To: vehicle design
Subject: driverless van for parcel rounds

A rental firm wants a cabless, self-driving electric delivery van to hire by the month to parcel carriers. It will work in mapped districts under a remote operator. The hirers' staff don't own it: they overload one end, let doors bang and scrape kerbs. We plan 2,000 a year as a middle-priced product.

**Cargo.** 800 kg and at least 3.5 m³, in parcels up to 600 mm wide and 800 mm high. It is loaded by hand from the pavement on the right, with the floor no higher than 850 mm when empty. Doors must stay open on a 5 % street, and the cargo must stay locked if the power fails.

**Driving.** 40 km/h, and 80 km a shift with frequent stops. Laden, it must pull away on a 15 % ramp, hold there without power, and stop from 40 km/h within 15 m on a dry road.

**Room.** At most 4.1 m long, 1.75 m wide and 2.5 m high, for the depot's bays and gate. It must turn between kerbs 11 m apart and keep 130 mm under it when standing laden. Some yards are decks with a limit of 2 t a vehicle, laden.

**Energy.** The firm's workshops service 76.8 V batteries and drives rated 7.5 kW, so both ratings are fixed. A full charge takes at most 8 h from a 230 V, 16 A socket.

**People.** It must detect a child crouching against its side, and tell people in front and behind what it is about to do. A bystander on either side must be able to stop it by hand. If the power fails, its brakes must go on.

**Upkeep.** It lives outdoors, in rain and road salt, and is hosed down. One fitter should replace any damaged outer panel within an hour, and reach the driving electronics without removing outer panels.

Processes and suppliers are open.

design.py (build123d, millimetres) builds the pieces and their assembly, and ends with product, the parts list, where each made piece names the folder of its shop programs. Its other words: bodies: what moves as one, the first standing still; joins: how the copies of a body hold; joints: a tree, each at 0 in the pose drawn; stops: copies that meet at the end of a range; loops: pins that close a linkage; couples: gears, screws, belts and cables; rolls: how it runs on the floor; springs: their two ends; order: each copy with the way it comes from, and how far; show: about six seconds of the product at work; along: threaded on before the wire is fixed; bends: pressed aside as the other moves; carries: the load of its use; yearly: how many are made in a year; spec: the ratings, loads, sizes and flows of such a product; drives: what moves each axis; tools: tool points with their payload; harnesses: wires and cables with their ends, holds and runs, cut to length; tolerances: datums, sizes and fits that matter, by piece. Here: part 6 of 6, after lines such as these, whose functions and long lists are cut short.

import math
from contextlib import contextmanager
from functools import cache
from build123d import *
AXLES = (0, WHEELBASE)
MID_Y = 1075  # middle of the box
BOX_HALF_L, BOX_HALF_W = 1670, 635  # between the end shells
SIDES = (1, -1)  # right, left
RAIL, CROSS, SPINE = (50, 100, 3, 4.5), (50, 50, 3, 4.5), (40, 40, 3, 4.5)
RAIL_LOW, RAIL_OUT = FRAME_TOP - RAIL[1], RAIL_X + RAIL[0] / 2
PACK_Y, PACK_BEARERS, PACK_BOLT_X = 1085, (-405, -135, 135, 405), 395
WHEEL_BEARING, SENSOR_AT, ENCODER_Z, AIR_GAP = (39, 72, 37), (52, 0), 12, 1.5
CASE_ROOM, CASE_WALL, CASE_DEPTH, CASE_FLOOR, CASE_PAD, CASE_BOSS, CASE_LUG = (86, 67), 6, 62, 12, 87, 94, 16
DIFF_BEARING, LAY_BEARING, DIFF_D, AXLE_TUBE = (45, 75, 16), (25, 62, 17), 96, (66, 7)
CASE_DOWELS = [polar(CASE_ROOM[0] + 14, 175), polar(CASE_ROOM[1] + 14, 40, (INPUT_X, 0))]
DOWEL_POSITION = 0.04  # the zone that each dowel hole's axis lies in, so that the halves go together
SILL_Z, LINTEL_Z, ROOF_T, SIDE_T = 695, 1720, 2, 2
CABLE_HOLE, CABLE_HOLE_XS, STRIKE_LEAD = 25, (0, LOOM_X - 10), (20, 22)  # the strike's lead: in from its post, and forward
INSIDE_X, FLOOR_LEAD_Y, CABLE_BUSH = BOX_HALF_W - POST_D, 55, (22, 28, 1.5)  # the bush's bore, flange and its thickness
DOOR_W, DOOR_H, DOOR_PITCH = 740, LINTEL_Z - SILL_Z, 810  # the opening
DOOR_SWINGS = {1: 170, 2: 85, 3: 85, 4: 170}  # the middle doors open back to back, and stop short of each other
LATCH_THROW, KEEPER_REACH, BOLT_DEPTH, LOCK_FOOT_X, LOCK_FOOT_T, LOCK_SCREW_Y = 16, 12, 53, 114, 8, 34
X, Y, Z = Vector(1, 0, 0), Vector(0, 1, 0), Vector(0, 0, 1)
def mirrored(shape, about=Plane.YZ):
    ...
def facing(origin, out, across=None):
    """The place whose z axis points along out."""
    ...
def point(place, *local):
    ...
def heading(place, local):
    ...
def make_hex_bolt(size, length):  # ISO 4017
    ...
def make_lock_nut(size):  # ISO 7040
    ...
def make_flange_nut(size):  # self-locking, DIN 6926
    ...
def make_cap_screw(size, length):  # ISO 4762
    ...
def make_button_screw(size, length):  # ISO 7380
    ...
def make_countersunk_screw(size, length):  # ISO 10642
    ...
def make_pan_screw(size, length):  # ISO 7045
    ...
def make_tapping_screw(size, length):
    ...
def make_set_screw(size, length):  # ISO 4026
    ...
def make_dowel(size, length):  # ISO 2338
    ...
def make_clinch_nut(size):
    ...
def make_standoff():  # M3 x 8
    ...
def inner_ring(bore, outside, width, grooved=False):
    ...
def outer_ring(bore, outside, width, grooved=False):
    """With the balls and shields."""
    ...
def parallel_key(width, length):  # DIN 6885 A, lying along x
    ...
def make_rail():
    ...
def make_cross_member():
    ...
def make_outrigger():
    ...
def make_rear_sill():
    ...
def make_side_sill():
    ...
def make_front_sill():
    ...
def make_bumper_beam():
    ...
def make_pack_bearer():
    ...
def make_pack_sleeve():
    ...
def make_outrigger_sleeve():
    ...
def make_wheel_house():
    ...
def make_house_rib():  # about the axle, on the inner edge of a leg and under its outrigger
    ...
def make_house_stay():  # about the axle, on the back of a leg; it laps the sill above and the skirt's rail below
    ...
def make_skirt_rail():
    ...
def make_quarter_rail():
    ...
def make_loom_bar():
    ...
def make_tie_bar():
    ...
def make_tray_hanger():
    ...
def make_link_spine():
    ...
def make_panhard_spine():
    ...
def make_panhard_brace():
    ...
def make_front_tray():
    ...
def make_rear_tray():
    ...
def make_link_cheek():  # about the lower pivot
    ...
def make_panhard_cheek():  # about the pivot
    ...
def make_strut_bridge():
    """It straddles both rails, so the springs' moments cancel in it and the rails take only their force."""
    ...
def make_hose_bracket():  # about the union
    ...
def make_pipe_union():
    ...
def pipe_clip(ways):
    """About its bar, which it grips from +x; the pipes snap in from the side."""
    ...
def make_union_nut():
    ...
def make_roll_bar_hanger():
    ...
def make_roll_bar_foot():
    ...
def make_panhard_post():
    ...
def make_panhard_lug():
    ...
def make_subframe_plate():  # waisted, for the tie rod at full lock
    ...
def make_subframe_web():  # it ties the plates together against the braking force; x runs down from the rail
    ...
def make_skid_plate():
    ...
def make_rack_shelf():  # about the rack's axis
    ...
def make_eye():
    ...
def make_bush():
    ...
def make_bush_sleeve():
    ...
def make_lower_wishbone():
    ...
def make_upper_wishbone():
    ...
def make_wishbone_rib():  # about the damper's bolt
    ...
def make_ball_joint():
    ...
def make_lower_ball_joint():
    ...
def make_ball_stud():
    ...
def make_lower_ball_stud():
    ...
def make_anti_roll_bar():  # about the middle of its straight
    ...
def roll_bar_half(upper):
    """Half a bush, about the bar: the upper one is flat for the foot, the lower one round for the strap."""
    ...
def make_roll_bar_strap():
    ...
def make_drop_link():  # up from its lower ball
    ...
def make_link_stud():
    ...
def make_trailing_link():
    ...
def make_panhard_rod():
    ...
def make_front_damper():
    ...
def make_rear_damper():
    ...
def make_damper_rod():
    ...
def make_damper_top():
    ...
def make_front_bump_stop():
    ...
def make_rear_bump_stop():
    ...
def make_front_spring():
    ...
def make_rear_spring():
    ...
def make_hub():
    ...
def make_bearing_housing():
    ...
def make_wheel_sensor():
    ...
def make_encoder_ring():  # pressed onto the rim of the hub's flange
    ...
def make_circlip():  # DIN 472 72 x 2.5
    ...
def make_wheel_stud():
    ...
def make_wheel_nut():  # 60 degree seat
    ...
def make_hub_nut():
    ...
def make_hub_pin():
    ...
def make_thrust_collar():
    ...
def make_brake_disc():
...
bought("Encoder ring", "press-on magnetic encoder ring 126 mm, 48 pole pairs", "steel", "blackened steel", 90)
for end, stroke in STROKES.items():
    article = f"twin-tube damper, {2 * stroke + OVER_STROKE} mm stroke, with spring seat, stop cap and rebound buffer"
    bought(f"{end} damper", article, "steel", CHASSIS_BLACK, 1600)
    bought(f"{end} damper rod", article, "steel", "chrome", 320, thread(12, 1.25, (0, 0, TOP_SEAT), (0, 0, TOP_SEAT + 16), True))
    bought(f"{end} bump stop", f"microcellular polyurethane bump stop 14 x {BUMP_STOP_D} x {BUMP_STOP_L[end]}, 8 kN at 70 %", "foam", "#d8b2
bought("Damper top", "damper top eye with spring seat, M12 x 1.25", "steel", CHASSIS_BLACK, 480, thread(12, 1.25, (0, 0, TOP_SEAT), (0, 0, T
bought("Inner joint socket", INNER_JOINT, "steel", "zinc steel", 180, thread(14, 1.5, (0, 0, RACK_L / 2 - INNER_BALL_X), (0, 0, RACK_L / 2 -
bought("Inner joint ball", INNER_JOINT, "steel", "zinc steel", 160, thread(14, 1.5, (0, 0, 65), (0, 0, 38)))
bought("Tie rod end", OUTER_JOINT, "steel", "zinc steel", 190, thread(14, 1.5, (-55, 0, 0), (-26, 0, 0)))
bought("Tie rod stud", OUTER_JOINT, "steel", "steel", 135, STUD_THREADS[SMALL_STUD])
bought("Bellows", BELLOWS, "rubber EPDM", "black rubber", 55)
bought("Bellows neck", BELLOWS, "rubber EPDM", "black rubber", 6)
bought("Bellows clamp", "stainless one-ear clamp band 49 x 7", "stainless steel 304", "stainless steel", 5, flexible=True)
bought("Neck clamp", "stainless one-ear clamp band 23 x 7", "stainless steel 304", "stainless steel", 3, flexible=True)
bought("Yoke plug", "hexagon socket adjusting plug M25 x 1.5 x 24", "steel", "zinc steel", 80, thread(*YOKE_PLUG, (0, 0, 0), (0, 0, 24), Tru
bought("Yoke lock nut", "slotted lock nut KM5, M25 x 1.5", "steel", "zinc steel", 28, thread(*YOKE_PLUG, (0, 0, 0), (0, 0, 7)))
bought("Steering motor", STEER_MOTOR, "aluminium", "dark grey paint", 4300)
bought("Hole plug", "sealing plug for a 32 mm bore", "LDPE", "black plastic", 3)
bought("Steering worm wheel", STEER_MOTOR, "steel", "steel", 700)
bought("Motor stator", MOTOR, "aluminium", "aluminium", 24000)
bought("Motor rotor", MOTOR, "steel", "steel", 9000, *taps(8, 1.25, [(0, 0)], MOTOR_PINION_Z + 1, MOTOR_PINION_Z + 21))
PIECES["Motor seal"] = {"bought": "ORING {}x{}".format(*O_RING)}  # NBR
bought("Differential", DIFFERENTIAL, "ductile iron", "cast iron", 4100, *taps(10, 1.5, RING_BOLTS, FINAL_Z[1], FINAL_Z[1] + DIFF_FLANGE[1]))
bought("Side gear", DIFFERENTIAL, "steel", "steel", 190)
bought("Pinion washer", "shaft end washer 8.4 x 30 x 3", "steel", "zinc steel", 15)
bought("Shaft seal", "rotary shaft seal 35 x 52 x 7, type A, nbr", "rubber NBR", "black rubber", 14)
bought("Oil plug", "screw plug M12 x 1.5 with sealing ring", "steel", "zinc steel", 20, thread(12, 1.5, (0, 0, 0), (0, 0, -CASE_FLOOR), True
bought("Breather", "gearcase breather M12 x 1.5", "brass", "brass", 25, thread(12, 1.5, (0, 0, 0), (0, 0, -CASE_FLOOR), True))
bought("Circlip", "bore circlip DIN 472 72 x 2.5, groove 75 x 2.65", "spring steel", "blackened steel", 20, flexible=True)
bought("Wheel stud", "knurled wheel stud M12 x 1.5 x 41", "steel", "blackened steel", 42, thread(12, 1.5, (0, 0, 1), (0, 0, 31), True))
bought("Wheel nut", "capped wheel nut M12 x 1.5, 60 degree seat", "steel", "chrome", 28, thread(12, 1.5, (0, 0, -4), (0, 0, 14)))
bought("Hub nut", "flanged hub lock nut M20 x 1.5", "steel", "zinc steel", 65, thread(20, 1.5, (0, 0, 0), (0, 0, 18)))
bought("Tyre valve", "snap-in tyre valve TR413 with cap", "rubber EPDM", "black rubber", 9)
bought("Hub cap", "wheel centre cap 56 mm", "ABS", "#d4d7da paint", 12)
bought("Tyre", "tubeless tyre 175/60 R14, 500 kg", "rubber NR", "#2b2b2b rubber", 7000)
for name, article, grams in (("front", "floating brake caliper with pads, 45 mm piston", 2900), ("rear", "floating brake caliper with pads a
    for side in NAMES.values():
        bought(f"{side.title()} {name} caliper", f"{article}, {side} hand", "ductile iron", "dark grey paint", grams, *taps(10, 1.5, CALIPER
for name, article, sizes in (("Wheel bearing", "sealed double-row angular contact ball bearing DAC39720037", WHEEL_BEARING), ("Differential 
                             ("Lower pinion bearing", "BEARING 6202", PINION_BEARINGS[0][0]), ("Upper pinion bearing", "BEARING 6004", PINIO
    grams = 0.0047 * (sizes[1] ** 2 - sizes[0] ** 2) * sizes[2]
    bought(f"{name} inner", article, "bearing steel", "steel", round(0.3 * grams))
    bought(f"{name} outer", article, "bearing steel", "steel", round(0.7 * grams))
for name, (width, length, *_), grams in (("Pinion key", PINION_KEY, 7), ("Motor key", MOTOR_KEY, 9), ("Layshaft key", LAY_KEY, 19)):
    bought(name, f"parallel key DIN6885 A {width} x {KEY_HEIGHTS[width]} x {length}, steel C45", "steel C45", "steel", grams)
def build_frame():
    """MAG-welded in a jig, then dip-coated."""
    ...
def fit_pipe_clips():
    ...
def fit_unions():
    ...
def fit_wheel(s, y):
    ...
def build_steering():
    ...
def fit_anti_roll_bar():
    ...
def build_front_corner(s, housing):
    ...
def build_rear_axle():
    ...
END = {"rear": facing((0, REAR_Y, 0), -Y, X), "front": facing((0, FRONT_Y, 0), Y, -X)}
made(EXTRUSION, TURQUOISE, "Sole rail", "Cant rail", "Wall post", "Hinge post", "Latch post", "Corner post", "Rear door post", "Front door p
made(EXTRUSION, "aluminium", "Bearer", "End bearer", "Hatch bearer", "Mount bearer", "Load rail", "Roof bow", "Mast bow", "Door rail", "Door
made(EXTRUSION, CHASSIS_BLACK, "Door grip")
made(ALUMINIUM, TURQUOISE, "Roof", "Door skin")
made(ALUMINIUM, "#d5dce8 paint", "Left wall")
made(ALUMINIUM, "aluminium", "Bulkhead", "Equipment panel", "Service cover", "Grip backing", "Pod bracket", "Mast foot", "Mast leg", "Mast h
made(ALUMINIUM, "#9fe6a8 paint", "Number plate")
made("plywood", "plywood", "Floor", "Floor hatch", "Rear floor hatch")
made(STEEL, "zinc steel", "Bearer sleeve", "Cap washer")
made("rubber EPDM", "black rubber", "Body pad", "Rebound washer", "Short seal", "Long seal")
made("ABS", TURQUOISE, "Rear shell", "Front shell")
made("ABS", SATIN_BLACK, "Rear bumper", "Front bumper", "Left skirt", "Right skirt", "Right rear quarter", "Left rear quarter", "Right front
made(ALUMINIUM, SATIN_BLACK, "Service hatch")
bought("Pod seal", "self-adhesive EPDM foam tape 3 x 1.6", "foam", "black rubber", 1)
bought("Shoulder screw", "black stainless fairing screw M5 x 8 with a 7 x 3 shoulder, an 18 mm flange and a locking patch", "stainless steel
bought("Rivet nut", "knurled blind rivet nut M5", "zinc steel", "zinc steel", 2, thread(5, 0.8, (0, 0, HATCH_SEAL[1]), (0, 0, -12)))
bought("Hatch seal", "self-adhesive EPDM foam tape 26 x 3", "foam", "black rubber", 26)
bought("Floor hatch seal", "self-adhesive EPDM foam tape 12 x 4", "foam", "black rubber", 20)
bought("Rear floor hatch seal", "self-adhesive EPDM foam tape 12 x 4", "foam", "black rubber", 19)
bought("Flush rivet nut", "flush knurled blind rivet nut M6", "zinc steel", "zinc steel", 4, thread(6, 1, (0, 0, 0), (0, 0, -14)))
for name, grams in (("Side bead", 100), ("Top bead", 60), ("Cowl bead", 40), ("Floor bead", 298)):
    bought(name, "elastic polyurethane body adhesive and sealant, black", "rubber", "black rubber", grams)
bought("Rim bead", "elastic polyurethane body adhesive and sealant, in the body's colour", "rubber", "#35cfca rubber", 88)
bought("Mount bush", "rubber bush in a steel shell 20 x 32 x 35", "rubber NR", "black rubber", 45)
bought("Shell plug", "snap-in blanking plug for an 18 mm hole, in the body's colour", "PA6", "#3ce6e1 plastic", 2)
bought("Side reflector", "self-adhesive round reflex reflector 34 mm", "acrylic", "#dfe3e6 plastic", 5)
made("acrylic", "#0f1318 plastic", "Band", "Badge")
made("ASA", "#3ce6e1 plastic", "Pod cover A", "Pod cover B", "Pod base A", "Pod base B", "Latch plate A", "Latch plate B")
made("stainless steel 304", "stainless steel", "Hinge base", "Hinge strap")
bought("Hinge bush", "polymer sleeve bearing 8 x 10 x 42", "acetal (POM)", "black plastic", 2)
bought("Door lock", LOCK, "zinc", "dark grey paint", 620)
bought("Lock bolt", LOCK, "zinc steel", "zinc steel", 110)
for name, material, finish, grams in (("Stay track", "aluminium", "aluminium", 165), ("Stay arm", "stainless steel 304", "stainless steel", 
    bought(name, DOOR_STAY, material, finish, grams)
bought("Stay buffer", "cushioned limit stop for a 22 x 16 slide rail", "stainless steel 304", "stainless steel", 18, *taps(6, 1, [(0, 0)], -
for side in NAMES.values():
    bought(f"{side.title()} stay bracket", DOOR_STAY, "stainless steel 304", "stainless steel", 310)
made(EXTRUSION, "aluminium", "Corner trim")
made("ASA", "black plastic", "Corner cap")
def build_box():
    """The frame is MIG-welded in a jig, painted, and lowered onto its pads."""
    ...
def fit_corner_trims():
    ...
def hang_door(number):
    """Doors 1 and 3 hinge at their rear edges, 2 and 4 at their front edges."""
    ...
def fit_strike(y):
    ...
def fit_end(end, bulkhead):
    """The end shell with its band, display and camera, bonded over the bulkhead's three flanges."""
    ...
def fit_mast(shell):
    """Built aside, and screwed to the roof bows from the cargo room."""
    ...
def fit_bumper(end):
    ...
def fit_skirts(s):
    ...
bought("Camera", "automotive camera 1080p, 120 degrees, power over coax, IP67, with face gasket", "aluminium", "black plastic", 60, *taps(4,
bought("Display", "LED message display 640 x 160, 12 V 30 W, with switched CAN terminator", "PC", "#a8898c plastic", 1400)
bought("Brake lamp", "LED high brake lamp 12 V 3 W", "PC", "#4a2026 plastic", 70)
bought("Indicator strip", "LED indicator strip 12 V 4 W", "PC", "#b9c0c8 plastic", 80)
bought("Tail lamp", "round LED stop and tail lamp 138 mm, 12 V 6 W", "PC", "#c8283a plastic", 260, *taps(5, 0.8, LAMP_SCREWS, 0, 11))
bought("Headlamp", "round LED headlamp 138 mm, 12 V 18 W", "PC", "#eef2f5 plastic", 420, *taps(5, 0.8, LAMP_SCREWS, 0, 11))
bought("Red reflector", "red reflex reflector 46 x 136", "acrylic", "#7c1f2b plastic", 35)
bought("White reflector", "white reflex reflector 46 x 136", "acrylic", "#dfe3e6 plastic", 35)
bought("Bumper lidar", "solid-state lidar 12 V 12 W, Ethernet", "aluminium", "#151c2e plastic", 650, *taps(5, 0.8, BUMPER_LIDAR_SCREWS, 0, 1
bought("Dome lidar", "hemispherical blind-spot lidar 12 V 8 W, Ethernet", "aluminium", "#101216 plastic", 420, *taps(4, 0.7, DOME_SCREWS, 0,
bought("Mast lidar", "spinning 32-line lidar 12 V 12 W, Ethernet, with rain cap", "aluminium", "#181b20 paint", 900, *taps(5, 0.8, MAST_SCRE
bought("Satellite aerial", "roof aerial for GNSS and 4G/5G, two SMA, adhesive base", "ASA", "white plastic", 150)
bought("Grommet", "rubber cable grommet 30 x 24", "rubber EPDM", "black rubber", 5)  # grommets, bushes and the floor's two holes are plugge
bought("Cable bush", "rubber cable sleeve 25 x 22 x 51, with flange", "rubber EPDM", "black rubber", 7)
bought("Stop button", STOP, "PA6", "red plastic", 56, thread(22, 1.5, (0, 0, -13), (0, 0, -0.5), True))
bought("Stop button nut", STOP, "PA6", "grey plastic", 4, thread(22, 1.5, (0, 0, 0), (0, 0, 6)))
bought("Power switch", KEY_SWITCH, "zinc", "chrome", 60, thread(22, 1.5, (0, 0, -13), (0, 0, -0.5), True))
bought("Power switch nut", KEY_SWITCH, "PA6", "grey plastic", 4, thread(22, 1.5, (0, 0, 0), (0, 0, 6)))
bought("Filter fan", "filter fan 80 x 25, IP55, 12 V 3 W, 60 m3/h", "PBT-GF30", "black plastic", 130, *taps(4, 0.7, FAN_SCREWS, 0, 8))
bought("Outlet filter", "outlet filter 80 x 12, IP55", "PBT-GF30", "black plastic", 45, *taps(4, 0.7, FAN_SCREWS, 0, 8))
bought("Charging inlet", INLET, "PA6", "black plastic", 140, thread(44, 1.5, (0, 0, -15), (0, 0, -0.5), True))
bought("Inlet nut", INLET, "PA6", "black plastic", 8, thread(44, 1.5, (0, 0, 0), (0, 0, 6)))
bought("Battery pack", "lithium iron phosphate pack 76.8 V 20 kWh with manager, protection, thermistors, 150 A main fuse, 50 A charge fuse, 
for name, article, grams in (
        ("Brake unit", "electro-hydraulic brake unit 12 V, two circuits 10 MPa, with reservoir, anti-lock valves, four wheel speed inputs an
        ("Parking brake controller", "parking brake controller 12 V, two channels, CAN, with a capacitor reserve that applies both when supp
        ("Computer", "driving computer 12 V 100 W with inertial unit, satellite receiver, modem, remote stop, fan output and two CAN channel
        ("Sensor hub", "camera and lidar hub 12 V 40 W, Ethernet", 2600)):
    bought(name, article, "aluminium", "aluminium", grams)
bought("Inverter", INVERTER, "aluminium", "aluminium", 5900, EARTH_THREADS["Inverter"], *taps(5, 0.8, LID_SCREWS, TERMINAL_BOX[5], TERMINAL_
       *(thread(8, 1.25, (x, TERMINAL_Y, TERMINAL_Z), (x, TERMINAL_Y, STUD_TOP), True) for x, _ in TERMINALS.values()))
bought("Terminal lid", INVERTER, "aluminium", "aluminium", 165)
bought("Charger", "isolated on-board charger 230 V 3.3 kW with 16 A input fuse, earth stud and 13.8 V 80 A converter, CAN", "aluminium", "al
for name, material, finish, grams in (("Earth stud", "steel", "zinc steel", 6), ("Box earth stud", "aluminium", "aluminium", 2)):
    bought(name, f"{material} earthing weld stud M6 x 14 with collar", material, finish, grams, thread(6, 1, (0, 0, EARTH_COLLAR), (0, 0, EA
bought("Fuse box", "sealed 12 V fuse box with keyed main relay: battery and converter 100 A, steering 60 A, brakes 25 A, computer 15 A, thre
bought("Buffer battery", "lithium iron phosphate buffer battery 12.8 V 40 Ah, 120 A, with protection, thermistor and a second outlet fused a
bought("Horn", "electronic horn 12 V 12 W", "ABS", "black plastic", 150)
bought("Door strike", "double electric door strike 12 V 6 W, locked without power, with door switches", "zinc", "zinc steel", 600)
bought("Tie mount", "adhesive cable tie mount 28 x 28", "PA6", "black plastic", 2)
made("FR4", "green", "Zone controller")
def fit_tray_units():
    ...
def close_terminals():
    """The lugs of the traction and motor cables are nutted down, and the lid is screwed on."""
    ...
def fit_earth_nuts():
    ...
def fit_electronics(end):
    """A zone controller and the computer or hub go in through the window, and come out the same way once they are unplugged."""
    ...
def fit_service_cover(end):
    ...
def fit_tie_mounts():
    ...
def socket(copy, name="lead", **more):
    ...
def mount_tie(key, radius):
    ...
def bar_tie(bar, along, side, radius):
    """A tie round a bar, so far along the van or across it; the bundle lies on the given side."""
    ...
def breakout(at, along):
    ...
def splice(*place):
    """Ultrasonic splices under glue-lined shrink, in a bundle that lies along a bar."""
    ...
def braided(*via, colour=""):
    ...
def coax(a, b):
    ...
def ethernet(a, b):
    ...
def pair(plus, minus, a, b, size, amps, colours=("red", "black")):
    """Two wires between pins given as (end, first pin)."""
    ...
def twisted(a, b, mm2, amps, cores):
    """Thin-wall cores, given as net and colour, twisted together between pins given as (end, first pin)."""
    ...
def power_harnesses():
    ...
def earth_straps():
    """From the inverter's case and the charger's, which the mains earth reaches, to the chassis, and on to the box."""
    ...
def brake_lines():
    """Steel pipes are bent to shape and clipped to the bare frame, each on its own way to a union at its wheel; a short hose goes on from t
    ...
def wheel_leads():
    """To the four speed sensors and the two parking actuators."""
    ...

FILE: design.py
def backbone():
    """12 V, three CAN buses, the stop circuits and the link between the two ends. Every unit has a fused feed of its own, and the chassis bus runs through none of them."""
    ends = {"loads": socket("Fuse box-1", "loads"), "steering fuse": socket("Fuse box-1", "steering"), "steering power": socket("Steering motor-1", "power"),
            "brake fuse": socket("Fuse box-1", "brakes"), "brake power": socket("Brake unit-1", "power"), "key": socket("Power switch-1"), "logic": socket("Fuse box-1", "logic", keyed="coding B"),
            "front splice": splice("inner front", 35, -Z - Y, 10), "middle splice": splice(1, 1955, -X - Z, 10),
            **{name: socket(copy, "data") for name, copy in (("brakes", "Brake unit-1"), ("parking", "Parking brake controller-1"), ("charger", "Charger-1"), ("steering", "Steering motor-1"), ("pack", BATTERY), ("inverter", "Inverter-1"))}}
    ys = (2390, 2020, 1890, 1480, 1110, 740, 380, 20, -360)
    holds = {"fuses": bar_tie("inner front", 120, -Z - Y, 10), "middle": bar_tie("inner front", -50, -Z - Y, 10), "left": bar_tie("inner front", -175, -Z - Y, 8), "nose": bar_tie(-1, 2620, X - Z, 9),
             **{f"t{y}": bar_tie(1, y, -X - Z, 10 if y > 1800 else 8) for y in ys}}
    runs = [["loads", 185, [150, 2510, 480], "fuses"], braided("logic", 245, [110, 2590, 480], [165, 2510, 485], "fuses"), braided("steering fuse", 205, "fuses"), braided("parking", 185, [175, 2530, 465], [160, 2485, 480], "fuses"), ["fuses", 87, "front splice", 87, "middle", 130, "left"], ["charger", 140, "middle"], braided("brake fuse", 115, "middle"),
            braided("left", 385, [-300, 2478, 490], [-350, 2540, 505], "brakes"), braided("left", 525, [-310, 2470, 490], [-470, 2520, 510], [-470, 2610, 530], "brake power"),
            braided("left", 540, [-300, 2476, 480], [-330, 2560, 435], [-338, 2740, 410], "key"), braided("middle", 250, [-120, 2490, 550], "nose"), ["fuses", 150, "t2390"],
            *(braided(f"t{a}", a - b + 3, f"t{b}") for a, b in zip(ys, ys[1:]) if a != 2020), braided("t2020", 66, "middle splice", 66, "t1890"),
            braided("t1890", 275, "steering power"), braided("t1890", 280, "steering"), braided("t1890", 295, "pack"), braided("t-360", 295, "inverter")]
    stops = lambda *pins: [f"{end} stop {k}.{pin}" for end in ("front", "rear") for k in range(2) for pin in pins]
    loop = lambda net, colour, amps, *pins: [[f"{net} {n}", a, b, f"AWG20 {colour}", amps] for n, (a, b) in enumerate(zip(pins[::2], pins[1::2]), 1)]
    wires = [*pair("+12V steering", "GND", ("steering fuse", 1), ("steering power", 1), "10 mm2 silicone", 20), *pair("+12V brakes", "GND", ("brake fuse", 1), ("brake power", 1), "4 mm2 silicone", 5),
             *pair("+12V", "GND", ("loads", 1), ("front board", 1), "AWG16", 7), *pair("+12V front computer", "GND", ("loads", 3), ("front power", 1), "AWG14 PTFE", 11.5),
             *loop("COIL", "yellow", 1, "pack.9", *stops(1, 2), "pack.10"),
             *loop("STOP", "white", 0.1, "parking.1", "brakes.1", "brakes.2", *stops(3, 4), "parking.2")]
    cables = [*(twisted(fuse, (unit, 1), 0.5, 0.5, {f"+12V {unit} logic": "red", "GND": "black"}) for fuse, unit in ((("loads", 11), "steering"), (("logic", 1), "pack"), (("logic", 3), "inverter"), (("logic", 5), "charger"))),
              twisted(("pack", 7), ("inverter", 5), 0.5, 0.05, {"INTERLOCK": "white", "INTERLOCK return": "grey"}), twisted(("loads", 9), ("key", 1), 0.5, 0.3, {"KEY": "red", "KEY return": "violet"}),
              twisted(("loads", 5), ("rear board", 1), 1.25, 4.5, {"+12V": "red", "GND": "black"}), twisted(("loads", 7), ("rear power", 1), 2, 6, {"+12V rear computer": "red", "GND": "black"})]
    for end, tie, riser, strike_tie in (("front", "nose", 335, "t2020"), ("rear", "t-360", 430, "t380")):
        at, x = lambda *local: list(point(END[end], *local)), CABLE_HOLE_XS[1]
        strike_y = place_of(STRIKES[end]).position.Y + FLOOR_LEAD_Y
        panel, strike = {"after": AT[end]["computer"]}, {"after": STRIKES[end]}
        ends |= {f"{end} board": {"board": AT[end]["board"], "ref": "J1", "fitted_in_place": True, **panel}, f"{end} power": socket(AT[end]["computer"], "power", fitted_in_place=True, **panel),
                 f"{end} link": socket(AT[end]["computer"], "link", **panel), f"{end} strike": socket(STRIKES[end], fitted_in_place=True, **strike)}
        holds |= {f"{end} foot": mount_tie((end, ("foot", x)), 7) | panel, f"{end} post": mount_tie((end, "post"), 3) | strike}
        runs += [braided(tie, riser, at(x, 650, -85), at(x, 660, -25), at(x, 690, 40), f"{end} foot"), braided(f"{end} foot", 320, at(230, 930, 25), f"{end} board"), *([f"{end} foot", 190, f"{end} {name}"] for name in ("power", "link")),
                 {"via": [strike_tie, 715, [215, strike_y + 10, 635], [400, strike_y + 5, 655], [INSIDE_X - STRIKE_LEAD[0], strike_y, 690], f"{end} post", 170, f"{end} strike"], "cover": "sleeve"}]
        cables.append(twisted((f"{end} board", 5), (f"{end} strike", 1), 0.5, 0.5, {"VAUX": "red", "LOCK_A": "blue", "LOCK_B": "green", "SHUT": "white"}))
    panel = {"after": AT["front"]["computer"]}
    ends["chassis"] = socket(AT["front"]["computer"], "chassis", fitted_in_place=True, **panel)
    for end in ("front", "rear"):
        panel = {"after": AT[end]["computer"]}
        ends |= {f"{end} stop {k}": socket(AT[end]["stop", k], fitted_in_place=True, keyed="marked left and right", **panel) for k in range(2)}
        holds |= {f"{end} low": mount_tie((end, "low"), 2.5) | panel, **{f"{end} under {k}": mount_tie((end, ("stop", k)), 2.5) | panel for k in range(2)}}
        runs += [braided(f"{end} foot", 450, f"{end} low", 270, f"{end} under 0", 235, f"{end} stop 0"), braided(f"{end} foot", 355, f"{end} under 1", 235, f"{end} stop 1")]
    runs.append(["front foot", 220, "chassis"])
    buses = {"CHASSIS ": [(("chassis", 1), ("front splice", 1)), (("front splice", 1), ("middle splice", 1)), (("middle splice", 1), ("inverter", 3)),
                          *(((f"{where} splice", 1), (unit, 3)) for where, units in (("front", ("brakes", "parking")), ("middle", ("steering", "pack"))) for unit in units)],
             "CHARGE ": [(("pack", 5), ("charger", 3))], "": [(("front board", 3), ("front power", 3)), (("front power", 5), ("rear board", 3))]}
    cables += [twisted(a, b, 0.35, 0.05, {bus + "CANH": "yellow", bus + "CANL": "green"}) for bus, legs in buses.items() for a, b in legs]
    return {"name": "Backbone", "after": "Inverter-1", "ends": ends, "holds": holds, "runs": runs, "wires": wires, "cables": [*cables, ethernet("front link", "rear link")]}


def end_harnesses(end):
    place, parts, computer = END[end], AT[end], AT[end]["computer"]
    at, after = lambda *local: list(point(place, *local)), computer
    for s in SIDES:
        sensors = {"dome": socket(parts["dome", s]), "side camera": socket(parts["camera", s, 0], "coax"), "corner camera": socket(parts["camera", s, 1], "coax")}
        yield {"name": f"{end.title()} pod {'AB'[s < 0]}", "after": after, "ends": {**sensors, **{f"{name} port": socket(computer, (name, s)) for name in sensors}},
               "holds": {"grommet": breakout(point(place_of(parts["grommet", s]), 0, 0, 4), -Z), "corner": mount_tie((end, ("corner", s)), 4), "side": mount_tie((end, ("side", s)), 4)},
               "runs": [*([name, 240, "grommet"] for name in sensors), braided("grommet", 180, "corner", 410, "side"), *(["side", length, f"{name} port"] for name, length in zip(sensors, (190, 220, 225)))],
               "cables": [(ethernet if name == "dome" else coax)(name, f"{name} port") for name in sensors]}
    centre = {"name": f"{end.title()} centre", "after": after, "ends": {"camera": socket(parts["camera"], "coax"), "camera port": socket(computer, "camera")},
              "holds": {key: mount_tie((end, key), 3) for key in ("top", "centre")}, "runs": [["camera", 190, "top", 155, "centre", 195, "camera port"]], "cables": [coax("camera", "camera port")]}
    display = {"name": f"{end.title()} display", "after": after, "ends": {"board": {"board": parts["board"], "ref": "J3"}, "display": socket(parts["display"])}, "runs": [{"via": ["board", 320, at(250, 1290, 30), "display"], "cover": "twisted"}],
               "wires": [*pair("VAUX", "GND", ("board", 1), ("display", 1), "AWG20", 2.5), *pair("CANH", "CANL", ("board", 3), ("display", 3), "AWG20", 0.05, ("yellow", "green"))]}
    if end == "rear":
        display["ends"]["brake lamp"] = socket(parts["brake lamp"])
        display["holds"] = {"lamp": mount_tie((end, "lamp"), 2)}
        display["runs"].append(["board", 495, at(230, 1290, 25), at(200, 1400, 30), "lamp", 275, "brake lamp"])
        display["wires"] += pair("VAUX", "LIGHT_B", ("board", 5), ("brake lamp", 1), "AWG20", 0.25, ("red", "brown"))
    else:
        centre["holds"]["grommet"] = breakout(point(place_of(parts["mast grommet"]), 0, 0, 4), -Z)
        centre["runs"].append(["grommet", 285, "top"])
        for name, end_socket, cable, upper, lower in (("mast lidar", socket(parts["mast lidar"]), ethernet, 275, 175), ("aerial", socket(parts["aerial"]), coax, 295, 200), ("modem", socket(parts["aerial"], "modem"), coax, 295, 210)):
            centre["ends"] |= {name: end_socket, f"{name} port": socket(computer, name)}
            centre["runs"] += [[name, upper, "grommet"], ["centre", lower, f"{name} port"]]
            centre["cables"].append(cable(name, f"{name} port"))
        yield {"name": "Fan", "after": after, "ends": {"fan": socket(parts["Filter fan"], pitch=2), "port": socket(computer, "fan")}, "runs": [{"via": ["fan", 355, "port"], "cover": "sleeve"}],
               "wires": pair("+12V fan", "GND", ("fan", 1), ("port", 1), "AWG20", 0.25)}
    yield from (centre, display)
    out, across = heading(place, Z), heading(place, X).X
    bumper = {"name": f"{end.title()} bumper", "after": after, "ends": {"board": {"board": parts["board"], "ref": "J2", "fitted_in_place": True}, "lidar": socket(parts["lidar"]), "lidar port": socket(computer, "bumper lidar")},
              "holds": {"foot": mount_tie((end, ("foot", 0)), 5), "fork": breakout(at(0, 535, -55), out)}, "cables": [ethernet("lidar", "lidar port")], "wires": [],
              "runs": [braided("board", 480, at(282, 1030, 55), at(250, 940, 35), at(150, 870, 25), "foot"), ["lidar port", 180, "foot"], braided("foot", 400, at(0, 690, 40), at(0, 660, -25), at(0, 600, -115), "fork"), ["fork", 185, "lidar"]]}
    for k, s in enumerate(SIDES):
        side, amps = NAMES[round(s * across)], 1.5 if end == "front" else 0.5
        bumper["ends"] |= {f"{side} lamp": socket(parts["lamp", s]), f"{side} strip": socket(parts["strip", s])}
        bumper["holds"] |= {f"{side} {x}": bar_tie(end, s * across * x, out - Z, 3) for x in (150, 370)}
        bumper["runs"] += [braided("fork", 205, at(s * 60, 530, 20), f"{side} 150", 230, f"{side} 370"), [f"{side} 370", 200, f"{side} lamp"], [f"{side} 370", 190, f"{side} strip"]]
        bumper["cables"] += [twisted(("board", 5 * k + 1), (f"{side} lamp", 1), 0.5, amps, {"VLAMP": "red", "LIGHT_A": "grey", "LIGHT_B": "brown"}),
                             twisted(("board", 5 * k + 4), (f"{side} strip", 1), 0.5, 0.35, {"VLAMP": "red", f"TURN_{'AB'[k]}": "blue"})]
    if end == "front":
        bumper["ends"]["horn"] = socket("Horn-1", "horn")
        bumper["runs"].append(["right 150", 160, "horn"])
        bumper["wires"] += pair("VLAMP", "HORN", ("board", 11), ("horn", 1), "AWG20", 1, ("red", "violet"))
    yield bumper


def harnesses():
    return [*power_harnesses(), *earth_straps(), *brake_lines(), wheel_leads(), *(harness for end in END for harness in end_harnesses(end)), backbone()]


# ---------------------------------------------------------------- the whole van, in the order of the line
build_frame()
fit_pipe_clips()
fit_unions()
RACK_HOUSING = build_steering()
fit_anti_roll_bar()
FRONT_CALIPERS = {s: build_front_corner(s, RACK_HOUSING) for s in SIDES}
REAR_CALIPERS = build_rear_axle()
BATTERY = fit("Battery pack", Pos(0, PACK_Y, RAIL_LOW - CROSS[1]), -Z, 350)
bolted("ISO4017 M12x80", place_of(BATTERY), PACK_BOLTS, -10, CROSS[1])
fit_tray_units()
close_terminals()
BULKHEADS, LEFT_FRAME = build_box()
fit_earth_nuts()
fit_tie_mounts()
AT = {end: fit_electronics(end) for end in END}
for end in END:
    AT[end] |= fit_end(end, BULKHEADS[end])
AT["front"] |= fit_mast(AT["front"]["shell"])
for end in END:
    fit_service_cover(end)
fit_corner_trims()
for number in DOOR_SWINGS:
    hang_door(number)
STRIKES = {end: fit_strike(MID_Y + y * DOOR_PITCH) for end, y in zip(END, (-1, 1))}
fit("Left wall", facing((-BOX_HALF_W, MID_Y, LEFT_WALL_Z), -X, -Y), -X, 40, glue=LEFT_FRAME)
for end in END:
    AT[end] |= fit_bumper(end)
for s in SIDES:
    fit_skirts(s)
WHEELS = [fit_wheel(s, y) for y in AXLES for s in SIDES]

if __name__ == "__main__":
    assembly = Compound(children=[
        *copies("Rail", make_rail()),  # Rail
        *copies("Cross member", make_cross_member()),  # Cross member
        *copies("Loom bar", make_loom_bar()),  # Loom bar
        *copies("Bumper beam", make_bumper_beam()),  # Bumper beam
        *copies("Pack bearer", make_pack_bearer()),  # Pack bearer
        *copies("Pack sleeve", make_pack_sleeve()),  # Pack sleeve
        *copies("Subframe plate", make_subframe_plate()),  # Subframe plate
        *copies("Subframe web", make_subframe_web()),  # Subframe web
        *copies("Skid plate", make_skid_plate()),  # Skid plate
        *copies("Rack shelf", make_rack_shelf()),  # Rack shelf
        *copies("Outrigger", make_outrigger()),  # Outrigger
        *copies("Outrigger sleeve", make_outrigger_sleeve()),  # Outrigger sleeve
        *copies("Rear sill", make_rear_sill()),  # Rear sill
        *copies("Side sill", make_side_sill()),  # Side sill
        *copies("Front sill", make_front_sill()),  # Front sill
        *copies("Strut bridge", make_strut_bridge()),  # Strut bridge
        *copies("Hose bracket", make_hose_bracket()),  # Hose bracket
        *copies("Roll bar hanger", make_roll_bar_hanger()),  # Roll bar hanger
        *copies("Roll bar foot", make_roll_bar_foot()),  # Roll bar foot
        *copies("Wheel house", make_wheel_house()),  # Wheel house
        *copies("House rib", make_house_rib()),  # House rib
        *copies("House stay", make_house_stay()),  # House stay
        *copies("Skirt rail", make_skirt_rail()),  # Skirt rail
        *copies("Quarter rail", make_quarter_rail()),  # Quarter rail
        *copies("Link spine", make_link_spine()),  # Link spine
        *copies("Link cheek", make_link_cheek()),  # Link cheek
        *copies("Panhard spine", make_panhard_spine()),  # Panhard spine
        *copies("Panhard brace", make_panhard_brace()),  # Panhard brace
        *copies("Panhard cheek", make_panhard_cheek()),  # Panhard cheek
        *copies("Tray hanger", make_tray_hanger()),  # Tray hanger
        *copies("Tie bar", make_tie_bar()),  # Tie bar
        *copies("Front tray", make_front_tray()),  # Front tray
        *copies("Rear tray", make_rear_tray()),  # Rear tray
        *copies("Earth stud", make_earth_stud()),  # Earth stud
        *copies("Pipe union", make_pipe_union()),  # Pipe union
        *copies("Union nut", make_union_nut()),  # Union nut
        *copies("Pipe clip", pipe_clip(1)),  # Pipe clip
        *copies("Pipe comb", pipe_clip(4)),  # Pipe comb
        *copies("Rack housing", make_rack_housing()),  # Rack housing
        *copies("Rack bush", make_rack_bush()),  # Rack bush
        *copies("Lower pinion bearing inner", inner_ring(*PINION_BEARINGS[0][0])),  # Lower pinion bearing inner
        *copies("Lower pinion bearing outer", outer_ring(*PINION_BEARINGS[0][0])),  # Lower pinion bearing outer
        *copies("Rack", make_rack()),  # Rack
        *copies("Steering pinion", make_steering_pinion()),  # Steering pinion
        *copies("Rack yoke", make_rack_yoke()),  # Rack yoke
        *copies("Yoke spring", make_yoke_spring()),  # Yoke spring
        *copies("Yoke plug", make_yoke_plug()),  # Yoke plug
        *copies("Yoke lock nut", make_yoke_lock_nut()),  # Yoke lock nut
        *copies("Upper pinion bearing inner", inner_ring(*PINION_BEARINGS[1][0])),  # Upper pinion bearing inner
        *copies("Upper pinion bearing outer", outer_ring(*PINION_BEARINGS[1][0])),  # Upper pinion bearing outer
        *copies("Pinion key", parallel_key(*PINION_KEY[:2])),  # Pinion key
        *copies("Steering motor", make_steering_motor()),  # Steering motor
        *copies("Steering worm wheel", make_steering_worm_wheel()),  # Steering worm wheel
        *copies("Pinion washer", make_pinion_washer()),  # Pinion washer
        *copies("Bolt M8x20", make_hex_bolt(8, 20)),  # Bolt M8x20
        *copies("Hole plug", make_hole_plug()),  # Hole plug
        *copies("Bolt M10x110", make_hex_bolt(10, 110)),  # Bolt M10x110
        *copies("Lock nut M10", make_lock_nut(10)),  # Lock nut M10
        *copies("Lower wishbone", make_lower_wishbone()),  # Lower wishbone
        *copies("Eye", make_eye()),  # Eye
        *copies("Wishbone rib", make_wishbone_rib()),  # Wishbone rib
        *copies("Bush", make_bush()),  # Bush
        *copies("Bush sleeve", make_bush_sleeve()),  # Bush sleeve
        *copies("Ball joint", make_ball_joint()),  # Ball joint
        *copies("Ball stud", make_ball_stud()),  # Ball stud
        *copies("Lower ball joint", make_lower_ball_joint()),  # Lower ball joint
        *copies("Lower ball stud", make_lower_ball_stud()),  # Lower ball stud
        *copies("Flange nut M12", make_flange_nut(12)),  # Flange nut M12
        *copies("Flange nut M16", make_flange_nut(16)),  # Flange nut M16
        *copies("Front damper", make_front_damper()),  # Front damper
        *copies("Front damper rod", make_damper_rod()),  # Front damper rod
        *copies("Front spring", make_front_spring()),  # Front spring
        *copies("Front bump stop", make_front_bump_stop()),  # Front bump stop
        *copies("Damper top", make_damper_top()),  # Damper top
        *copies("Bolt M12x70", make_hex_bolt(12, 70)),  # Bolt M12x70
        *copies("Lock nut M12", make_lock_nut(12)),  # Lock nut M12
        *copies("Inner joint socket", make_inner_joint_socket()),  # Inner joint socket
        *copies("Inner joint ball", make_inner_joint_ball()),  # Inner joint ball
        *copies("Bellows", make_bellows()),  # Bellows
        *copies("Bellows neck", make_bellows_neck()),  # Bellows neck
        *copies("Bellows clamp", make_bellows_clamp()),  # Bellows clamp
        *copies("Neck clamp", make_neck_clamp()),  # Neck clamp
        *copies("Tie rod", make_tie_rod()),  # Tie rod
        *copies("Thin nut M14x1.5", make_thin_nut()),  # Thin nut M14x1.5
        *copies("Tie rod end", make_tie_rod_end()),  # Tie rod end
        *copies("Tie rod stud", make_ball_stud()),  # Tie rod stud
        *copies("Hub", make_hub()),  # Hub
        *copies("Wheel stud", make_wheel_stud()),  # Wheel stud
        *copies("Encoder ring", make_encoder_ring()),  # Encoder ring
        *copies("Wheel sensor", make_wheel_sensor()),  # Wheel sensor
        *copies("Bearing housing", make_bearing_housing()),  # Bearing housing
        *copies("Wheel bearing inner", inner_ring(*WHEEL_BEARING)),  # Wheel bearing inner
        *copies("Wheel bearing outer", outer_ring(*WHEEL_BEARING)),  # Wheel bearing outer
        *copies("Circlip", make_circlip()),  # Circlip
        *copies("Hub pin", make_hub_pin()),  # Hub pin
        *copies("Hub nut", make_hub_nut()),  # Hub nut
        *copies("Right knuckle", make_right_knuckle()),  # Right knuckle
        *copies("Bolt M10x25", make_hex_bolt(10, 25)),  # Bolt M10x25
        *copies("Upper wishbone", make_upper_wishbone()),  # Upper wishbone
        *copies("Brake disc", make_brake_disc()),  # Brake disc
        *copies("Right front caliper", make_right_front_caliper()),  # Right front caliper
        *copies("Left knuckle", make_left_knuckle()),  # Left knuckle
        *copies("Left front caliper", make_left_front_caliper()),  # Left front caliper
        *copies("Anti-roll bar", make_anti_roll_bar()),  # Anti-roll bar
        *copies("Upper bar bush", roll_bar_half(True)),  # Upper bar bush
        *copies("Lower bar bush", roll_bar_half(False)),  # Lower bar bush
        *copies("Roll bar strap", make_roll_bar_strap()),  # Roll bar strap
        *copies("Drop link", make_drop_link()),  # Drop link
        *copies("Link stud", make_link_stud()),  # Link stud
        *copies("Rear damper", make_rear_damper()),  # Rear damper
        *copies("Rear damper rod", make_damper_rod()),  # Rear damper rod
        *copies("Rear spring", make_rear_spring()),  # Rear spring
        *copies("Rear bump stop", make_rear_bump_stop()),  # Rear bump stop
        *copies("Trailing link", make_trailing_link()),  # Trailing link
        *copies("Right case", make_right_case()),  # Right case
        *copies("Shaft seal", make_shaft_seal()),  # Shaft seal
        *copies("Dowel 8x24", make_dowel(8, 24)),  # Dowel 8x24
        *copies("Motor stator", make_motor_stator()),  # Motor stator
        *copies("Motor rotor", make_motor_rotor()),  # Motor rotor
        *copies("Motor key", parallel_key(*MOTOR_KEY[:2])),  # Motor key
        *copies("Motor seal", make_motor_seal()),  # Motor seal
        *copies("Motor pinion", make_motor_pinion()),  # Motor pinion
        *copies("Layshaft", make_layshaft()),  # Layshaft
        *copies("Layshaft key", parallel_key(*LAY_KEY[:2])),  # Layshaft key
        *copies("Lay gear", make_lay_gear()),  # Lay gear
        *copies("Layshaft bearing inner", inner_ring(*LAY_BEARING, grooved=True)),  # Layshaft bearing inner
        *copies("Layshaft bearing outer", outer_ring(*LAY_BEARING, grooved=True)),  # Layshaft bearing outer
        *copies("Differential", make_differential()),  # Differential
        *copies("Side gear", make_side_gear()),  # Side gear
        *copies("Final gear", make_final_gear()),  # Final gear
        *copies("Cap screw M10x45", make_cap_screw(10, 45)),  # Cap screw M10x45
        *copies("Differential bearing inner", inner_ring(*DIFF_BEARING, grooved=True)),  # Differential bearing inner
        *copies("Differential bearing outer", outer_ring(*DIFF_BEARING, grooved=True)),  # Differential bearing outer
        *copies("Left case", make_left_case()),  # Left case
        *copies("Oil plug", make_oil_plug()),  # Oil plug
        *copies("Breather", make_breather()),  # Breather
        *copies("Cap screw M8x30", make_cap_screw(8, 30)),  # Cap screw M8x30
        *copies("Right axle tube", make_right_axle_tube()),  # Right axle tube
        *copies("Link plate", make_link_plate()),  # Link plate
        *copies("Strut plate", make_strut_plate()),  # Strut plate
        *copies("Tube flange", make_tube_flange()),  # Tube flange
        *copies("End flange", make_end_flange()),  # End flange
        *copies("Right half shaft", make_right_half_shaft()),  # Right half shaft
        *copies("Thrust collar", make_thrust_collar()),  # Thrust collar
        *copies("Right rear caliper", make_right_rear_caliper()),  # Right rear caliper
        *copies("Left axle tube", make_left_axle_tube()),  # Left axle tube
        *copies("Panhard post", make_panhard_post()),  # Panhard post
        *copies("Panhard lug", make_panhard_lug()),  # Panhard lug
        *copies("Left half shaft", make_left_half_shaft()),  # Left half shaft
        *copies("Left rear caliper", make_left_rear_caliper()),  # Left rear caliper
        *copies("Panhard rod", make_panhard_rod()),  # Panhard rod
        *copies("Battery pack", make_battery_pack()),  # Battery pack
        *copies("Bolt M12x80", make_hex_bolt(12, 80)),  # Bolt M12x80
        *copies("Brake unit", make_unit("Brake unit")),  # Brake unit
        *copies("Bolt M6x20", make_hex_bolt(6, 20)),  # Bolt M6x20
        *copies("Lock nut M6", make_lock_nut(6)),  # Lock nut M6
        *copies("Charger", make_unit("Charger")),  # Charger
        *copies("Fuse box", make_unit("Fuse box")),  # Fuse box
        *copies("Horn", make_unit("Horn")),  # Horn
        *copies("Parking brake controller", make_unit("Parking brake controller")),  # Parking brake controller
        *copies("Buffer battery", make_unit("Buffer battery")),  # Buffer battery
        *copies("Inverter", make_unit("Inverter")),  # Inverter
        *copies("Terminal lid", make_terminal_lid()),  # Terminal lid
        *copies("Lock nut M8", make_lock_nut(8)),  # Lock nut M8
        *copies("Body pad", make_body_pad()),  # Body pad
        *copies("Mount bush", make_mount_bush()),  # Mount bush
        *copies("Sole rail", make_sole_rail()),  # Sole rail
        *copies("Mount bearer", make_mount_bearer()),  # Mount bearer
        *copies("Bearer", make_bearer()),  # Bearer
        *copies("Load rail", make_load_rail()),  # Load rail
        *copies("End bearer", make_end_bearer()),  # End bearer
        *copies("Hatch bearer", make_hatch_bearer()),  # Hatch bearer
        *copies("Box earth stud", make_earth_stud()),  # Box earth stud
        *copies("Rear door post", make_rear_door_post()),  # Rear door post
        *copies("Latch post", make_latch_post()),  # Latch post
        *copies("Hinge post", make_hinge_post()),  # Hinge post
        *copies("Front door post", make_front_door_post()),  # Front door post
        *copies("Corner post", make_corner_post()),  # Corner post
        *copies("Wall post", make_wall_post()),  # Wall post
        *copies("Cant rail", make_cant_rail()),  # Cant rail
        *copies("Roof bow", make_roof_bow()),  # Roof bow
        *copies("Mast bow", make_mast_bow()),  # Mast bow
        *copies("Bearer sleeve", make_bearer_sleeve()),  # Bearer sleeve
        *copies("Cable bush", make_cable_bush()),  # Cable bush
        *copies("Floor", make_floor()),  # Floor
        *copies("Floor bead", make_floor_bead()),  # Floor bead
        *copies("Rebound washer", make_rebound_washer()),  # Rebound washer
        *copies("Cap washer", make_cap_washer()),  # Cap washer
        *copies("Flush rivet nut", make_flush_rivet_nut()),  # Flush rivet nut
        *copies("Floor hatch", make_floor_hatch()),  # Floor hatch
        *copies("Floor hatch seal", make_floor_hatch_seal()),  # Floor hatch seal
        *copies("Rear floor hatch", make_rear_floor_hatch()),  # Rear floor hatch
        *copies("Rear floor hatch seal", make_rear_floor_hatch_seal()),  # Rear floor hatch seal
        *copies("Countersunk screw M6x30", make_countersunk_screw(6, 30)),  # Countersunk screw M6x30
        *copies("Countersunk screw M10x130", make_countersunk_screw(10, 130)),  # Countersunk screw M10x130
        *copies("Roof", make_roof()),  # Roof
        *copies("Bulkhead", make_bulkhead()),  # Bulkhead
        *copies("Clinch nut M5", make_clinch_nut(5)),  # Clinch nut M5
        *copies("Clinch nut M6", make_clinch_nut(6)),  # Clinch nut M6
        *copies("Tie mount", make_tie_mount()),  # Tie mount
        *copies("Equipment panel", make_equipment_panel()),  # Equipment panel
        *copies("Service cover", make_service_cover()),  # Service cover
        *copies("Standoff M3x8", make_standoff()),  # Standoff M3x8
        *copies("Zone controller", make_zone_controller()),  # Zone controller
        *copies("Pan screw M3x6", make_pan_screw(3, 6)),  # Pan screw M3x6
        *copies("Sensor hub", make_unit("Sensor hub")),  # Sensor hub
        *copies("Button screw M6x16", make_button_screw(6, 16)),  # Button screw M6x16
        *copies("Button screw M5x12", make_button_screw(5, 12)),  # Button screw M5x12
        *copies("Computer", make_unit("Computer")),  # Computer
        *copies("Rear shell", make_rear_shell()),  # Rear shell
        *copies("Display", make_display()),  # Display
        *copies("Band", make_band()),  # Band
        *copies("Badge", make_badge()),  # Badge
        *copies("Camera", make_camera()),  # Camera
        *copies("Button screw M4x8", make_button_screw(4, 8)),  # Button screw M4x8
        *copies("Brake lamp", make_brake_lamp()),  # Brake lamp
        *copies("Shell plug", make_shell_plug()),  # Shell plug
        *copies("Side bead", make_side_bead()),  # Side bead
        *copies("Top bead", make_top_bead()),  # Top bead
        *copies("Rim bead", make_rim_bead()),  # Rim bead
        *copies("Pod base A", make_pod_base_a()),  # Pod base A
        *copies("Pod bracket", make_pod_bracket()),  # Pod bracket
        *copies("Pod seal", make_pod_seal()),  # Pod seal
        *copies("Dome lidar", make_dome_lidar()),  # Dome lidar
        *copies("Button screw M4x16", make_button_screw(4, 16)),  # Button screw M4x16
        *copies("Button screw M6x20", make_button_screw(6, 20)),  # Button screw M6x20
        *copies("Grommet", make_grommet()),  # Grommet
        *copies("Pod cover A", make_pod_cover_a()),  # Pod cover A
        *copies("Tapping screw 3.5x13", make_tapping_screw(3.5, 13)),  # Tapping screw 3.5x13
        *copies("Pod base B", make_pod_base_b()),  # Pod base B
        *copies("Pod cover B", make_pod_cover_b()),  # Pod cover B
        *copies("Front shell", make_front_shell()),  # Front shell
        *copies("Filter fan", make_filter_fan()),  # Filter fan
        *copies("Outlet filter", make_outlet_filter()),  # Outlet filter
        *copies("Mast foot", make_mast_foot()),  # Mast foot

        *copies("Mast leg", make_mast_leg()),  # Mast leg
        *copies("Mast head", make_mast_head()),  # Mast head
        *copies("Cowl", make_cowl()),  # Cowl
        *copies("Cowl bead", make_cowl_bead()),  # Cowl bead
        *copies("Satellite aerial", make_satellite_aerial()),  # Satellite aerial
        *copies("Mast lidar", make_mast_lidar()),  # Mast lidar
        *copies("Cap screw M5x16", make_cap_screw(5, 16)),  # Cap screw M5x16
        *copies("Cap screw M8x16", make_cap_screw(8, 16)),  # Cap screw M8x16
        *copies("Hinge base", make_hinge_base()),  # Hinge base
        *copies("Countersunk screw M6x16", make_countersunk_screw(6, 16)),  # Countersunk screw M6x16
        *copies("Door skin", make_door_skin()),  # Door skin
        *copies("Door rail", make_door_rail()),  # Door rail
        *copies("Door stile", make_door_stile()),  # Door stile
        *copies("Short seal", make_short_seal()),  # Short seal
        *copies("Long seal", make_long_seal()),  # Long seal
        *copies("Door stiffener", make_door_stiffener()),  # Door stiffener
        *copies("Hinge strap", make_hinge_strap()),  # Hinge strap
        *copies("Hinge bush", make_hinge_bush()),  # Hinge bush
        *copies("Stay track", make_stay_track()),  # Stay track
        *copies("Stay buffer", make_stay_buffer()),  # Stay buffer
        *copies("Set screw M6x10", make_set_screw(6, 10)),  # Set screw M6x10
        *copies("Stay arm", make_stay_arm()),  # Stay arm
        *copies("Right stay bracket", mirrored(make_stay_bracket(), Plane.XZ)),  # Right stay bracket
        *copies("Left stay bracket", make_stay_bracket()),  # Left stay bracket
        *copies("Countersunk screw M6x25", make_countersunk_screw(6, 25)),  # Countersunk screw M6x25
        *copies("Corner trim", make_corner_trim()),  # Corner trim
        *copies("Corner cap", make_corner_cap()),  # Corner cap
        *copies("Latch plate A", make_latch_plate_a()),  # Latch plate A
        *copies("Door grip", make_door_grip()),  # Door grip
        *copies("Grip backing", make_grip_backing()),  # Grip backing
        *copies("Tapping screw 3.5x16", make_tapping_screw(3.5, 16)),  # Tapping screw 3.5x16
        *copies("Lock stiffener", make_lock_stiffener()),  # Lock stiffener
        *copies("Door lock", make_door_lock()),  # Door lock
        *copies("Lock bolt", make_lock_bolt()),  # Lock bolt
        *copies("Dowel 8x70", make_dowel(8, 70)),  # Dowel 8x70
        *copies("Latch plate B", make_latch_plate_b()),  # Latch plate B
        *copies("Door strike", make_door_strike()),  # Door strike
        *copies("Left wall", make_left_wall()),  # Left wall
        *copies("Rear bumper", make_rear_bumper()),  # Rear bumper
        *copies("Tail lamp", make_round_lamp()),  # Tail lamp
        *copies("Indicator strip", make_indicator_strip()),  # Indicator strip
        *copies("Bumper lidar", make_bumper_lidar()),  # Bumper lidar
        *copies("Number plate", make_number_plate()),  # Number plate
        *copies("Button screw M6x12", make_button_screw(6, 12)),  # Button screw M6x12
        *copies("Red reflector", make_reflector()),  # Red reflector
        *copies("Front bumper", make_front_bumper()),  # Front bumper
        *copies("Headlamp", make_round_lamp()),  # Headlamp
        *copies("Stop button", make_stop_button()),  # Stop button
        *copies("Stop button nut", make_switch_nut()),  # Stop button nut
        *copies("Power switch", make_power_switch()),  # Power switch
        *copies("Power switch nut", make_switch_nut()),  # Power switch nut
        *copies("Charging inlet", make_charging_inlet()),  # Charging inlet
        *copies("Inlet nut", make_inlet_nut()),  # Inlet nut
        *copies("White reflector", make_reflector()),  # White reflector
        *copies("Right skirt", make_right_skirt()),  # Right skirt
        *copies("Shoulder screw", make_shoulder_screw()),  # Shoulder screw
        *copies("Rivet nut", make_rivet_nut()),  # Rivet nut
        *copies("Service hatch", make_service_hatch()),  # Service hatch
        *copies("Hatch seal", make_hatch_seal()),  # Hatch seal
        *copies("Button screw M5x16", make_button_screw(5, 16)),  # Button screw M5x16
        *copies("Right rear quarter", make_right_rear_quarter()),  # Right rear quarter
        *copies("Right front quarter", make_right_front_quarter()),  # Right front quarter
        *copies("Side reflector", make_side_reflector()),  # Side reflector
        *copies("Left skirt", make_left_skirt()),  # Left skirt
        *copies("Left rear quarter", make_left_rear_quarter()),  # Left rear quarter
        *copies("Left front quarter", make_left_front_quarter()),  # Left front quarter
        *copies("Wheel", make_wheel()),  # Wheel
        *copies("Tyre valve", make_tyre_valve()),  # Tyre valve
        *copies("Tyre", make_tyre()),  # Tyre
        *copies("Hub cap", make_hub_cap()),  # Hub cap
        *copies("Wheel nut", make_wheel_nut()),  # Wheel nut
    ])

product = {
    "name": "Autonomous delivery van",
    "yearly": 2000,
    "pieces": PIECES,
    "bodies": BODIES,
    "joins": JOINS,
    "joints": JOINTS,
    "loops": LOOPS,
    "stops": STOPS,
    "couples": COUPLES,
    "springs": SPRINGS,
    "bends": BENDS,
    "tolerances": {piece: {"features": [{"at": [*at, s * CASE_LUG / 2], "position": DOWEL_POSITION} for at in CASE_DOWELS]} for piece, s in (("Right case", 1), ("Left case", -1))},
    "drives": DRIVES,
    "tools": [{"on": "Floor-1", "at": [0, MID_Y, SILL_Z], "payload_kg": 800}],
    "rolls": {"along": [0, 1, 0], "wheels": [list(wheel) for wheel in WHEELS], "driven_by": "rear wheel right"},
    # Rails. 76.8 V from the pack, 150 A slow fuse: inverter 100 A rated, 200 A for 10 s, on M8 lugs under a sealed, interlocked lid ("Traction"), on to the motor's phases and resolver ("Motor", "Resolver"); charger 40 A, 50 A fuse, on interlocked plugs ("Charge"), fed by 230 V 15 A ("Mains", "... earth").
    # 13.8 V from the converter, 80 A, and the buffer battery, 120 A, each on a 100 A fuse and two 70 A contacts a pole ("Converter", "Buffer"), through the main relay that the key switch closes, and the fuse box ("Backbone"):
    # steering 20 A, 50 A peak, 60 A fuse; the logic of steering, pack, inverter and charger, each on a 5 A fuse of its own; brake unit 5 A, 25 A peak, 25 A fuse, which feeds the calipers and reads the wheels' speeds ("... brake pipe", "... brake hose", "Wheel leads");
    # computer 11.5 A and hub 6 A, which feed lidars, cameras, aerial and fan ("... pod", "... centre", "... bumper", "Fan"); two zone controllers, 7 and 4.5 A, which switch lamps, horn and strikes and feed the displays.
    # That is 55 A without end, and 105 A for the seconds of a stop at full lock, which the buffer battery gives alone.
    # The parking brake controller, 8 A peak, has its own 10 A outlet of the buffer battery ("Parking supply") and a reserve for one application, so the rear brakes go on without the brake unit, the fuse box or the battery. The brake unit's own reserve is for one stop with all four.
    # The chassis CAN is a trunk from the computer to the inverter, 120 ohms in each, with spliced stubs to brake unit, parking brake controller, steering and pack ("Backbone"): no unit's plug carries another's commands.
    # The charger talks to the pack alone. The body CAN runs from the front display through the zone controllers and the computer's second channel to the rear display, with 120 ohms in each display.
    # The four stop buttons are in series: one contact of each opens the pack's contactor coils, the other the loop through brake unit and parking brake controller. The operator's remote stop acts through the computer.
    "harnesses": harnesses(),
    "order": ORDER,
    "carries": [{"on": ["Floor-1"], "newtons": 7850}],
    "show": [{"light": True, "seconds": 0.5}, {"move": {"differential": 300}, "seconds": 2}, {"move": {"steering": 240}, "seconds": 1.2},
             {"move": {f"latch {k}": LATCH_THROW for k in range(1, 5)}, "seconds": 0.3}, {"move": {"door 1": 120, "door 2": 80, "door 3": 80, "door 4": 120}, "seconds": 2}],
    "spec": {"grams": 1000000, "size": [None, 3700, 2170], "volts": 76.8, "watts": 7500},
}
